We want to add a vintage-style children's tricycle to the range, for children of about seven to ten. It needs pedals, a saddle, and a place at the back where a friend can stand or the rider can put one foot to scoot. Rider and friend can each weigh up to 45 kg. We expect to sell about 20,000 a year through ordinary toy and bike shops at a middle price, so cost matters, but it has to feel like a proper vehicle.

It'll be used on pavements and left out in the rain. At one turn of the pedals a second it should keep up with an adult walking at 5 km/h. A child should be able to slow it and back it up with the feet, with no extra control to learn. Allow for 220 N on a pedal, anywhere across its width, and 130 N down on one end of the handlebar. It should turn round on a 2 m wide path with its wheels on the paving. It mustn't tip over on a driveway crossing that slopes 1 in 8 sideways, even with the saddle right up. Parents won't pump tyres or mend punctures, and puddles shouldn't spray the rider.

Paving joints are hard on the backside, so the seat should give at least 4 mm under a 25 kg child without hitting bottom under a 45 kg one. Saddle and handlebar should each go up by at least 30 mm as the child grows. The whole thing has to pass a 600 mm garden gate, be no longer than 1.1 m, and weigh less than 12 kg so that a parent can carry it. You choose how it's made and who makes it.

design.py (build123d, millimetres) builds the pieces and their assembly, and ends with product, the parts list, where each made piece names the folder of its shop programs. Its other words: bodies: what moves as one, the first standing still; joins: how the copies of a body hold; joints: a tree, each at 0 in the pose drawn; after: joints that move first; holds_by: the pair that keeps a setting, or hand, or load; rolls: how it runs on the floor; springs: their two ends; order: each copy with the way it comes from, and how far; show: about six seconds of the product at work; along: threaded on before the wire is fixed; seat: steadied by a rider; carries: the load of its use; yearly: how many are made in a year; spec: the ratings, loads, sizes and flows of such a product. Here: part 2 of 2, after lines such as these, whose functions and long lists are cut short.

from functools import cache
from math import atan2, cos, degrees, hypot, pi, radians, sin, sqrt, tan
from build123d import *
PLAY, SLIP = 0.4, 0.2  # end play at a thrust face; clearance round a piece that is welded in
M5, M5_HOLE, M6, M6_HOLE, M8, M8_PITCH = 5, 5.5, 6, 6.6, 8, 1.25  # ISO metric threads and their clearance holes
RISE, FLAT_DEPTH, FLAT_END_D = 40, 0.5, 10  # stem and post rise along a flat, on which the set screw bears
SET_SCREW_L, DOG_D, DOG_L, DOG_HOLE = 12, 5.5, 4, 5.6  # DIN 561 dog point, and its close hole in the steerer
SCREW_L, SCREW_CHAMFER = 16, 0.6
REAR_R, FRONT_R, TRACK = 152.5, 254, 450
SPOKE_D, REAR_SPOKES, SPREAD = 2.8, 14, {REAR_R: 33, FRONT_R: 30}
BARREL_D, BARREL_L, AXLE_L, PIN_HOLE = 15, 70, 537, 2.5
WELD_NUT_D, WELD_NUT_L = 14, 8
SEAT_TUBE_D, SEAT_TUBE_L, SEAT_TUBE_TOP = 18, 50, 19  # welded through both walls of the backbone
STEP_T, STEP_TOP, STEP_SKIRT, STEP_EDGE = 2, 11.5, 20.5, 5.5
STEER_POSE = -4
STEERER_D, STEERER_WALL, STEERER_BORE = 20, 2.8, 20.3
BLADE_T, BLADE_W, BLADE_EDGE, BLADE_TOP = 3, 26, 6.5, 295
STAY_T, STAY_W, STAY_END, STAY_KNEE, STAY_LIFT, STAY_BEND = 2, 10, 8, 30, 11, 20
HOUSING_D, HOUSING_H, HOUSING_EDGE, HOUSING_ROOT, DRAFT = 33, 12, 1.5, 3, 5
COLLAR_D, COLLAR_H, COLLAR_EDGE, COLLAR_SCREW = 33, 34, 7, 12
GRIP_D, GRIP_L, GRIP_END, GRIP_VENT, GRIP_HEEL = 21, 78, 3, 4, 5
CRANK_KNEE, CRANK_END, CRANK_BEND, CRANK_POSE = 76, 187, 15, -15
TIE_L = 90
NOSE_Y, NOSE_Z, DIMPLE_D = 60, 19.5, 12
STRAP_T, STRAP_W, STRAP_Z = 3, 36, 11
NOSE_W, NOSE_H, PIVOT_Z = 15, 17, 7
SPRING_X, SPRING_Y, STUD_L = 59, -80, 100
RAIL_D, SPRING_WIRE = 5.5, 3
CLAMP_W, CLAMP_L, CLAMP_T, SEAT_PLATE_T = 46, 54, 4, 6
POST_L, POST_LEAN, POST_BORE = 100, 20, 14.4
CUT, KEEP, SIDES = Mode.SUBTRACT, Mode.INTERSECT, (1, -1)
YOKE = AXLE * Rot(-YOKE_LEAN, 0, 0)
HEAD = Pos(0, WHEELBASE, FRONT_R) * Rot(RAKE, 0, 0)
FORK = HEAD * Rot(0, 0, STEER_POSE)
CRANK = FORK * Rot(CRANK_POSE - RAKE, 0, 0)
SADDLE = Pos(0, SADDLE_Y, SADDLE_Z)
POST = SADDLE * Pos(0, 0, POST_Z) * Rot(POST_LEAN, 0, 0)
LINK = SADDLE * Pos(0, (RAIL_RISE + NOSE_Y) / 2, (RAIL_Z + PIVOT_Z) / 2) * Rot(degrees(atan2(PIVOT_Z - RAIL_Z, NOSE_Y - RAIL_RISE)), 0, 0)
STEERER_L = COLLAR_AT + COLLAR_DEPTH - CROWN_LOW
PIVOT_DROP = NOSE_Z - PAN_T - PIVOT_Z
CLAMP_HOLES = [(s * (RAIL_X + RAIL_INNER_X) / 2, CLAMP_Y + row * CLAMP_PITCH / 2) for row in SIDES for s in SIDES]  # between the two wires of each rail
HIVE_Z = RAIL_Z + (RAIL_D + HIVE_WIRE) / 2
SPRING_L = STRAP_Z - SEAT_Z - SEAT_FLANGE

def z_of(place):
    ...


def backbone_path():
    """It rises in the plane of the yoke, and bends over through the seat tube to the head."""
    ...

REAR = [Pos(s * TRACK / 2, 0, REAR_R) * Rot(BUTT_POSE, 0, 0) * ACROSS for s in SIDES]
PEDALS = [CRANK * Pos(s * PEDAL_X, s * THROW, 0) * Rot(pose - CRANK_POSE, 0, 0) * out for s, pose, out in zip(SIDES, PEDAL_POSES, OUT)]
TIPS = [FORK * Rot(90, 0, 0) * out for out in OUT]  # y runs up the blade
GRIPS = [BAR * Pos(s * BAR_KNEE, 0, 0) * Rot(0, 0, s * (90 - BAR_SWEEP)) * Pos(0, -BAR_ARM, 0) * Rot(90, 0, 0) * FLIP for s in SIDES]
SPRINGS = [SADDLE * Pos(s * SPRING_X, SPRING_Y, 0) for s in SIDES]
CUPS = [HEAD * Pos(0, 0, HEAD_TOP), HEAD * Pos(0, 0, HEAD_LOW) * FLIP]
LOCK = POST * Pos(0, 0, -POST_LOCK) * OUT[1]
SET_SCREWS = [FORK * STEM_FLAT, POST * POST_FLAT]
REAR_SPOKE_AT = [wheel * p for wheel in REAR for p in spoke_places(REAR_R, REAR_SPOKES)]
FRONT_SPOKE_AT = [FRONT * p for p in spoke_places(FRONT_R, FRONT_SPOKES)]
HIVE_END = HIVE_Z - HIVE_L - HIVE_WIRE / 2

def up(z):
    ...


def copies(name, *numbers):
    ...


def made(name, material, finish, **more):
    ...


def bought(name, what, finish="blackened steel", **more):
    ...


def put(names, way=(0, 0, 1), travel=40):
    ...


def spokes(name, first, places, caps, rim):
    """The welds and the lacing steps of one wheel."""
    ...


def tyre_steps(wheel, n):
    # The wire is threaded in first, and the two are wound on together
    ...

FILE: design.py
def rear_wheel(n):
    caps, parts = copies("Rear hub cap", 2 * n - 1, 2 * n), [f"{p}-{n}" for p in ("Hub barrel", "Rear rim", "Rear tyre", "Rear tyre wire")]
    barrel, rim, tyre, wire = parts
    names, welds, lacing = spokes("Rear spoke", (n - 1) * REAR_SPOKES + 1, REAR_SPOKE_AT[(n - 1) * REAR_SPOKES:n * REAR_SPOKES], caps, rim)
    return {"copies": parts + caps + names,
            "joins": [*welds, *[[c, barrel, "weld"] for c in caps], [wire, tyre, "tie"], [tyre, rim, "press"]],
            "steps": [put(barrel), put(caps[0], X), put(caps[1], -X), put(rim, X, 60), *lacing, *tyre_steps("Rear", n)]}


def pedal(n):
    pair, out = (2 * n - 1, 2 * n), z_of(PEDALS[n - 1])
    tube, plates, nuts = f"Pedal tube-{n}", copies("Pedal plate", *pair), copies("Nut", 2 * n + 1, 2 * n + 2)
    blocks, screws = copies("Pedal block", *pair), copies("Pedal rod", *pair)
    aside = PEDALS[n - 1].y_axis.direction
    return {"copies": [tube, *plates, *blocks, *screws, *nuts], "joins": [[plate, tube, "weld"] for plate in plates],
            "steps": [put(tube), put(plates[0], -out), put(plates[1], out), put(blocks[0], aside), put(blocks[1], -aside),
                      put(", ".join(screws), -out, 100), put(", ".join(nuts), out)]}


def bearing(n):
    """The housing is slid outward, the halves are laid on the journal, and it is pressed back over them."""
    halves, housing = copies("Half bush", 2 * n - 1, 2 * n), f"Bearing housing-{n}"
    return {"joins": [[halves[1], housing, "press"]],  # the fit is made once the second half closes the ring
            "steps": [{**put(half, UP * -s), "aside": {housing: z_of(TIPS[n - 1]) * (HOUSING_H + PLAY)}} for half, s in zip(halves, SIDES)]}


X, UP, DOWN = Vector(1, 0, 0), z_of(HEAD), (0, 0, -1)
BROWN, RED, CREAM, DARK, RUBBER = "#5c3b33 paint", "#b3562f paint", "#d9a56f paint", "#43302b paint", "#2b2b2d rubber"
MILD, STRONG, SHEET, WIRE = "mild steel S235", "structural steel S355", "steel DC01", "cold-heading steel C10C"
BACK, RIGHT = z_of(FORK * Rot(90, 0, 0)), z_of(TIPS[0])
UNLOCKED = 360
UNLOCK = {"pitch": M8_PITCH, "range": [0, 9 * 360], "comes_out": True}
RAISE = {"range": [0, RISE], "comes_out": True}
wheels, pedals, bearings = [rear_wheel(1), rear_wheel(2)], [pedal(1), pedal(2)], [bearing(1), bearing(2)]
front_spokes, front_welds, front_lacing = spokes("Front spoke", 1, FRONT_SPOKE_AT, copies("Front hub cap", 1, 2), "Front rim-1")


def thread(d, start, end, male=False):
    return {"male": male, "d": d, "pitch": {M5: 0.8, M6: 1, M8: M8_PITCH}[d], "from": start, "to": end}


product = {
    "name": "Child's tricycle",
    "yearly": 20000,
    "pieces": {
        **made("Yoke", STRONG, BROWN), **made("Backbone", STRONG, BROWN), **made("Head tube", MILD, BROWN), **made("Seat tube", STRONG, BROWN),
        **made("Rear axle", STRONG, BROWN), **made("Step", MILD, BROWN),
        **made("Head cup", SHEET, BROWN), **made("Head bush", "sintered bronze", "bronze"),
        **made("Rear tyre", "rubber NR", RUBBER), **made("Front tyre", "rubber NR", RUBBER),
        **made("Rear tyre wire", MILD, "zinc steel"), **made("Front tyre wire", MILD, "zinc steel"),
        **made("Rear rim", STRONG, CREAM), **made("Front rim", STRONG, CREAM),
        **made("Rear spoke", MILD, RED), **made("Front spoke", MILD, RED),
        **made("Hub barrel", MILD, RED), **made("Rear hub cap", SHEET, RED), **made("Front hub cap", SHEET, RED),
        **made("Steerer", STRONG, BROWN), **made("Crown plate", STRONG, BROWN), **made("Fork blade", STRONG, BROWN),
        **made("Fender", MILD, BROWN), **made("Fender stay", STRONG, BROWN),
        **made("Bearing housing", MILD, BROWN), **made("Half bush", "sintered bronze", "bronze"), **made("Spacer", MILD, DARK),
        **made("Collar", WIRE, BROWN, threads=[thread(M8, [0, -COLLAR_D / 2, COLLAR_SCREW], [0, -STEERER_BORE / 2, COLLAR_SCREW])]),
        **made("Stem", STRONG, RED), **made("Handlebar", STRONG, RED), **made("Grip", "rubber NR", RUBBER),
        **made("Crank", STRONG, BROWN), **made("Pedal tube", MILD, BROWN), **made("Pedal plate", SHEET, BROWN), **made("Pedal block", "rubber NR", RUBBER),
        **made("Pedal collar", MILD, BROWN), **made("Seat post", STRONG, DARK), **made("Rail clamp", MILD, DARK),
        **made("Rail link", STRONG, DARK), **made("Link plate", STRONG, DARK, threads=[thread(M6, [0, 0, 0], [0, 0, SEAT_PLATE_T])]),
        **made("Seat plate", STRONG, DARK, threads=[thread(M6, [x, y, 0], [x, y, SEAT_PLATE_T]) for x, y in CLAMP_HOLES]),
        **made("Right rail", "spring steel", DARK), **made("Left rail", "spring steel", DARK),
        **made("Saddle pan", MILD, "#6b4031 paint"),
        **made("Nose block", MILD, DARK, threads=[thread(M5, [0, 0, 0], [0, 0, RAIL_D / 2 - PIVOT_DROP])]),
        **made("Saddle strap", STRONG, "#6b4031 paint"), **made("Spring seat", "PA6", "black plastic"),
        **made("Hive spring", "spring steel", DARK), **made("Coil spring", "spring steel", DARK),
        **bought("Weld nut", "round weld nut M6, 14 x 8", BROWN, material=WIRE, grams=8, threads=[thread(M6, [0, 0, 0], [0, 0, WELD_NUT_L])]),
        **bought("Seat nut", "round weld nut M8, 14 x 8", BROWN, material=WIRE, grams=7, threads=[thread(M8, [0, 0, 0], [0, 0, WELD_NUT_L])]),
        **bought("Axle washer", "ISO7089 M12", BROWN), **bought("Shim washer", "shim washer DIN 988 12 x 18 x 1", material=MILD, grams=1),
        # Soft wire, whose legs are spread once it is in
        **bought("Split pin", "split pin ISO 1234 2.5 x 20", material=MILD, flexible=True),
        **bought("Push cap", "push-on axle cap for 14 mm rod", material="spring steel", grams=4),
        **bought("Fork bolt", f"ISO4017 M5x{SCREW_L}"), **bought("Pedal rod", f"ISO4762 M5x{TIE_L}"), **bought("Nut", "ISO7040 M5"),
        **bought("Fender screw", "ISO7380 M6x10"), **bought("Nose screw", "ISO7380 M5x8", BROWN), **bought("Clamp screw", f"ISO4017 M6x{SCREW_L}"),
        **bought("Link screw", f"ISO4017 M6x{SCREW_L}"),
        **bought("Set screw", "hexagon set screw with dog point DIN 561 M8 x 12, class 22H, with locking patch", material="bolt steel 23MnB4", grams=8,
                 threads=[thread(M8, [0, 0, 0], [0, 0, DOG_L - SET_SCREW_L], male=True)]),
        **bought("Stud", f"ROD M6x{STUD_L}"), **bought("Lock nut", "ISO4035 M6"), **bought("Stud nut", "ISO7040 M6"), **bought("Stud washer", "ISO7089 M6"),
        **bought("Coil washer", "large washer ISO 7094 6.6 x 22 x 2", material=MILD),
        **bought("Hive washer", "thick washer DIN 7349 6.4 x 17 x 3", material=MILD),
    },

    "bodies": {
        "frame": ["Backbone-1"],
        "fork": ["Steerer-1", "Weld nut-1", "Fender-1", "Fender stay-1", "Fender screw-1", "Collar-1",
                 *[c for name in ("Crown plate", "Fork blade", "Bearing housing", "Fork bolt", "Nut") for c in copies(name, 1, 2)],
                 *copies("Half bush", 1, 2, 3, 4)],
        "handlebar": ["Stem-1", "Handlebar-1", *copies("Grip", 1, 2)], "bar screw": ["Set screw-1"], "seat screw": ["Set screw-2"],
        # The spacers run loose on the crank
        "front wheel": ["Crank-1", "Front rim-1", "Front tyre-1", "Front tyre wire-1", *front_spokes, *copies("Pedal collar", 1, 2),
                        *[c for name in ("Front hub cap", "Spacer", "Push cap") for c in copies(name, 1, 2)]],
        "right pedal": pedals[0]["copies"], "left pedal": pedals[1]["copies"],
        "right wheel": wheels[0]["copies"], "left wheel": wheels[1]["copies"],
        "post": ["Seat post-1", "Seat plate-1", "Right rail-1", "Left rail-1", "Rail clamp-1", *copies("Clamp screw", 1, 2, 3, 4),
                 "Rail link-1", "Link plate-1", "Link screw-1",
                 *[c for name in ("Hive spring", "Spring seat", "Coil spring") for c in copies(name, 1, 2)]],
        "saddle": ["Saddle pan-1", "Saddle strap-1", "Nose block-1", "Nose screw-1", *copies("Weld nut", 2, 3), *copies("Lock nut", 1, 2, 3, 4),
                   *[c for name in ("Stud", "Stud nut", "Coil washer", "Stud washer", "Hive washer") for c in copies(name, 1, 2)]],
    },
    "joins": [
        # MIG welds on frame, fork, handlebar, pedals, saddle, inside the hub caps and behind the pedal collars;
        # resistance welds on the spokes' heads and laps, the stay and the strap's nuts
        *[[a, b, "weld"] for a, b in (
            ("Backbone-1", "Yoke-1"), ("Backbone-1", "Head tube-1"), ("Backbone-1", "Seat tube-1"), ("Backbone-1", "Seat nut-1"),
            ("Rear axle-1", "Yoke-1"), ("Axle washer-1", "Yoke-1"), ("Axle washer-2", "Yoke-1"), ("Step-1", "Rear axle-1"),
            ("Pedal collar-1", "Crank-1"), ("Pedal collar-2", "Crank-1"),
            ("Weld nut-1", "Steerer-1"), ("Fender stay-1", "Fender-1"), ("Stem-1", "Handlebar-1"), ("Seat post-1", "Seat plate-1"),
            ("Head cup-1", "Head tube-1"), ("Head cup-2", "Head tube-1"), ("Weld nut-2", "Saddle strap-1"), ("Weld nut-3", "Saddle strap-1"),
            ("Saddle strap-1", "Saddle pan-1"), ("Front hub cap-1", "Crank-1"), ("Front hub cap-2", "Crank-1"))],
        *[[plate, other, "weld"] for plate in copies("Crown plate", 1, 2) for other in ("Steerer-1", *copies("Fork blade", 1, 2))],
        *[[a, b, "press"] for n in (1, 2) for a, b in ((f"Head bush-{n}", f"Head cup-{n}"), (f"Grip-{n}", "Handlebar-1"))],
        # Spring teeth hold the push-on caps, and each tyre is pressed into its rim by the wire
        *[[c, "Crank-1", "press"] for c in copies("Push cap", 1, 2)],
        *front_welds, ["Front tyre wire-1", "Front tyre-1", "tie"], ["Front tyre-1", "Front rim-1", "press"],
        *[join for unit in wheels + pedals + bearings for join in unit["joins"]],
    ],

    "joints": [
        {"name": "steer", "type": "hinge", "on": "frame", "moves": "fork", "at": CUPS[0].position, "axis": UP, "holds_by": "hand"},
        {"name": "crank", "type": "hinge", "on": "fork", "moves": "front wheel", "at": CRANK.position, "axis": -RIGHT},
        *[{"name": name, "type": "hinge", "on": "front wheel", "moves": name, "at": p.position, "axis": RIGHT} for name, p in zip(("right pedal", "left pedal"), PEDALS)],
        *[{"name": name, "type": "hinge", "on": "frame", "moves": name, "at": p.position, "axis": -X} for name, p in zip(("right wheel", "left wheel"), REAR)],
        {"name": "bar lock", "type": "screw", "on": "fork", "moves": "bar screw", "at": SET_SCREWS[0].position, "axis": BACK, **UNLOCK},
        {"name": "bar height", "type": "slide", "on": "fork", "moves": "handlebar", "at": CUPS[0].position, "axis": UP, **RAISE,
         "after": {"bar lock": UNLOCKED}, "holds_by": ["Set screw-1", "Stem-1"]},
        {"name": "seat lock", "type": "screw", "on": "frame", "moves": "seat screw", "at": SET_SCREWS[1].position, "axis": -X, **UNLOCK},
        {"name": "seat height", "type": "slide", "on": "frame", "moves": "post", "at": LOCK.position, "axis": z_of(POST), **RAISE,
         "after": {"seat lock": UNLOCKED}, "holds_by": ["Set screw-2", "Seat post-1"]},
        {"name": "bounce", "type": "hinge", "on": "post", "moves": "saddle", "at": (SADDLE * Pos(0, NOSE_Y, PIVOT_Z)).position, "axis": X, "range": [0, 8]},
    ],
    "springs": [
        *[{"copy": f"Coil spring-{n}", "from": ["post", (p * up(STRAP_Z - SPRING_L)).position], "to": ["saddle", (p * up(STRAP_Z)).position]} for n, p in enumerate(SPRINGS, 1)],
        *[{"copy": f"Hive spring-{n}", "from": ["post", (p * up(HIVE_Z)).position], "to": ["saddle", (p * up(HIVE_END)).position]} for n, p in enumerate(SPRINGS, 1)],
    ],
    "rolls": {"along": [0, 1, 0], "wheels": [["crank", "Front tyre-1"], ["right wheel", "Rear tyre-1"], ["left wheel", "Rear tyre-2"]], "driven_by": "crank"},
    # Each weldment is enamelled before its bushes, rubber and screws go on
    "order": [
        put("Yoke-1"), put("Backbone-1", z_of(YOKE)), put("Head tube-1", backbone_path() % 1), put("Seat tube-1", z_of(POST), SEAT_TUBE_L), put("Seat nut-1", -X),
        # The axle is welded on the inner side of the yoke's legs before the step goes on, and each washer at its rim
        put("Rear axle-1", X, AXLE_L), put("Axle washer-1", X, 90), put("Axle washer-2", -X, 90),
        {"put": ["Step-1"], "path": [[0, 0, STEP_SKIRT], [0, -REAR_R, 0]]},
        put("Head cup-1", UP), put("Head cup-2", -UP), put("Head bush-1", UP), put("Head bush-2", -UP),
        {"group": "front wheel", "steps": [
            # Caps, spacers and housings are threaded round the crank's bends before anything is welded
            put("Crank-1"), {"put": [c for name in ("Front hub cap", "Spacer", "Bearing housing") for c in copies(name, 1, 2)], "along": "Crank-1"},
            put("Front rim-1", RIGHT, 2 * CRANK_END), *front_lacing, put("Pedal collar-1", RIGHT, 100), put("Pedal collar-2", -RIGHT, 100),
            *tyre_steps("Front", 1), *[step for unit in bearings for step in unit["steps"]]]},
        {"group": "fender", "steps": [put("Fender-1"), put("Fender stay-1", z_of(FORK * Rot(-90 - STAY_LIFT, 0, 0)), FRONT_R)]},
        {"group": "fork", "steps": [
            put("Steerer-1"), put("Weld nut-1", -UP), put("Crown plate-2", -UP), put("Crown plate-1", -UP), put("Fork blade-1", RIGHT), put("Fork blade-2", -RIGHT),
            put("@fender", -UP, BLADE_TOP), put("Fender screw-1", -UP), put("@front wheel", -UP, 2 * FRONT_R),
            *[{"put": [f"Fork bolt-{n}"], "path": [RIGHT * -s * (SCREW_L + 2), UP * 100, BACK * -FRONT_R]} for n, s in enumerate(SIDES, 1)],
            put("Nut-1", RIGHT), put("Nut-2", -RIGHT)]},
        put("@fork", -UP, STEERER_L), put("Collar-1", UP),
        {"group": "handlebar", "steps": [put("Stem-1"), put("Handlebar-1", UP), *[put(f"Grip-{n}", -z_of(p), GRIP_L) for n, p in enumerate(GRIPS, 1)]]},
        put("@handlebar", UP, 100), put("Set screw-1", BACK, 20),
        *[step for n, s in enumerate(SIDES, 1) for step in (
            {"group": f"pedal {n}", "steps": pedals[n - 1]["steps"]}, put(f"@pedal {n}", RIGHT * s, 100), put(f"Push cap-{n}", RIGHT * s),
            {"group": f"wheel {n}", "steps": wheels[n - 1]["steps"]}, put(f"@wheel {n}", X * s, 90),
            put(f"Shim washer-{n}", X * s), put(f"Split pin-{n}", travel=25))],
        {"group": "saddle", "steps": [
            {"group": "strap", "steps": [put("Saddle strap-1"), put("Weld nut-2, Weld nut-3")]},
            put("Saddle pan-1"), put("@strap", DOWN), put("Stud-1, Stud-2", DOWN),
            put("Coil washer-1, Coil washer-2", DOWN, STUD_L), put("Lock nut-1, Lock nut-2", DOWN, STUD_L),
            put("Lock nut-3, Lock nut-4", DOWN), put("Stud washer-1, Stud washer-2", DOWN), put("Coil spring-1, Coil spring-2", DOWN, STUD_L),
            *[{"group": f"{side} rail", "steps": [put(f"{side} rail-1"), {"put": [f"Hive spring-{n}"], "along": f"{side} rail-1"}, put(f"Spring seat-{n}")]}
              for n, side in enumerate(("Right", "Left"), 1)],
            {"group": "chassis", "steps": [
                put("Seat post-1"), put("Seat plate-1"), put("@Right rail"), put("Nose block-1", -X), put("@Left rail", -X),
                put("Rail clamp-1"), put("Clamp screw-1, Clamp screw-2, Clamp screw-3, Clamp screw-4"),
                put("Rail link-1", -z_of(LINK)), put("Link plate-1", z_of(LINK)), put("Link screw-1", -z_of(LINK))]},
            put("@chassis", DOWN, STUD_L), put("Nose screw-1"),
            put("Hive washer-1, Hive washer-2", DOWN), put("Stud nut-1, Stud nut-2", DOWN)]},
        put("@saddle", z_of(POST), POST_L), put("Set screw-2", -X, 20),
    ],
    "show": [
        {"move": {"bounce": 5, "steer": -STEER_POSE}, "seconds": 0.6},
        {"move": {"crank": 360, "right pedal": 360, "left pedal": 360}, "seconds": 3, "steady": True},
        {"move": {"steer": 40}, "seconds": 0.7}, {"move": {"steer": -40}, "seconds": 1.2}, {"move": {"steer": 0, "bounce": 0}, "seconds": 0.7},
    ],
    "seat": "Saddle pan-1",
    "carries": [{"on": ["Saddle pan-1"], "newtons": 500}, {"on": ["Step-1"], "newtons": 500}],
    "spec": {"size": [540, 955, 860], "grams": 10800,
             "loads": [{"on": "Pedal block-1", "newtons": 250, "way": DOWN}, {"on": "Grip-1", "newtons": 150, "way": DOWN}]},
}
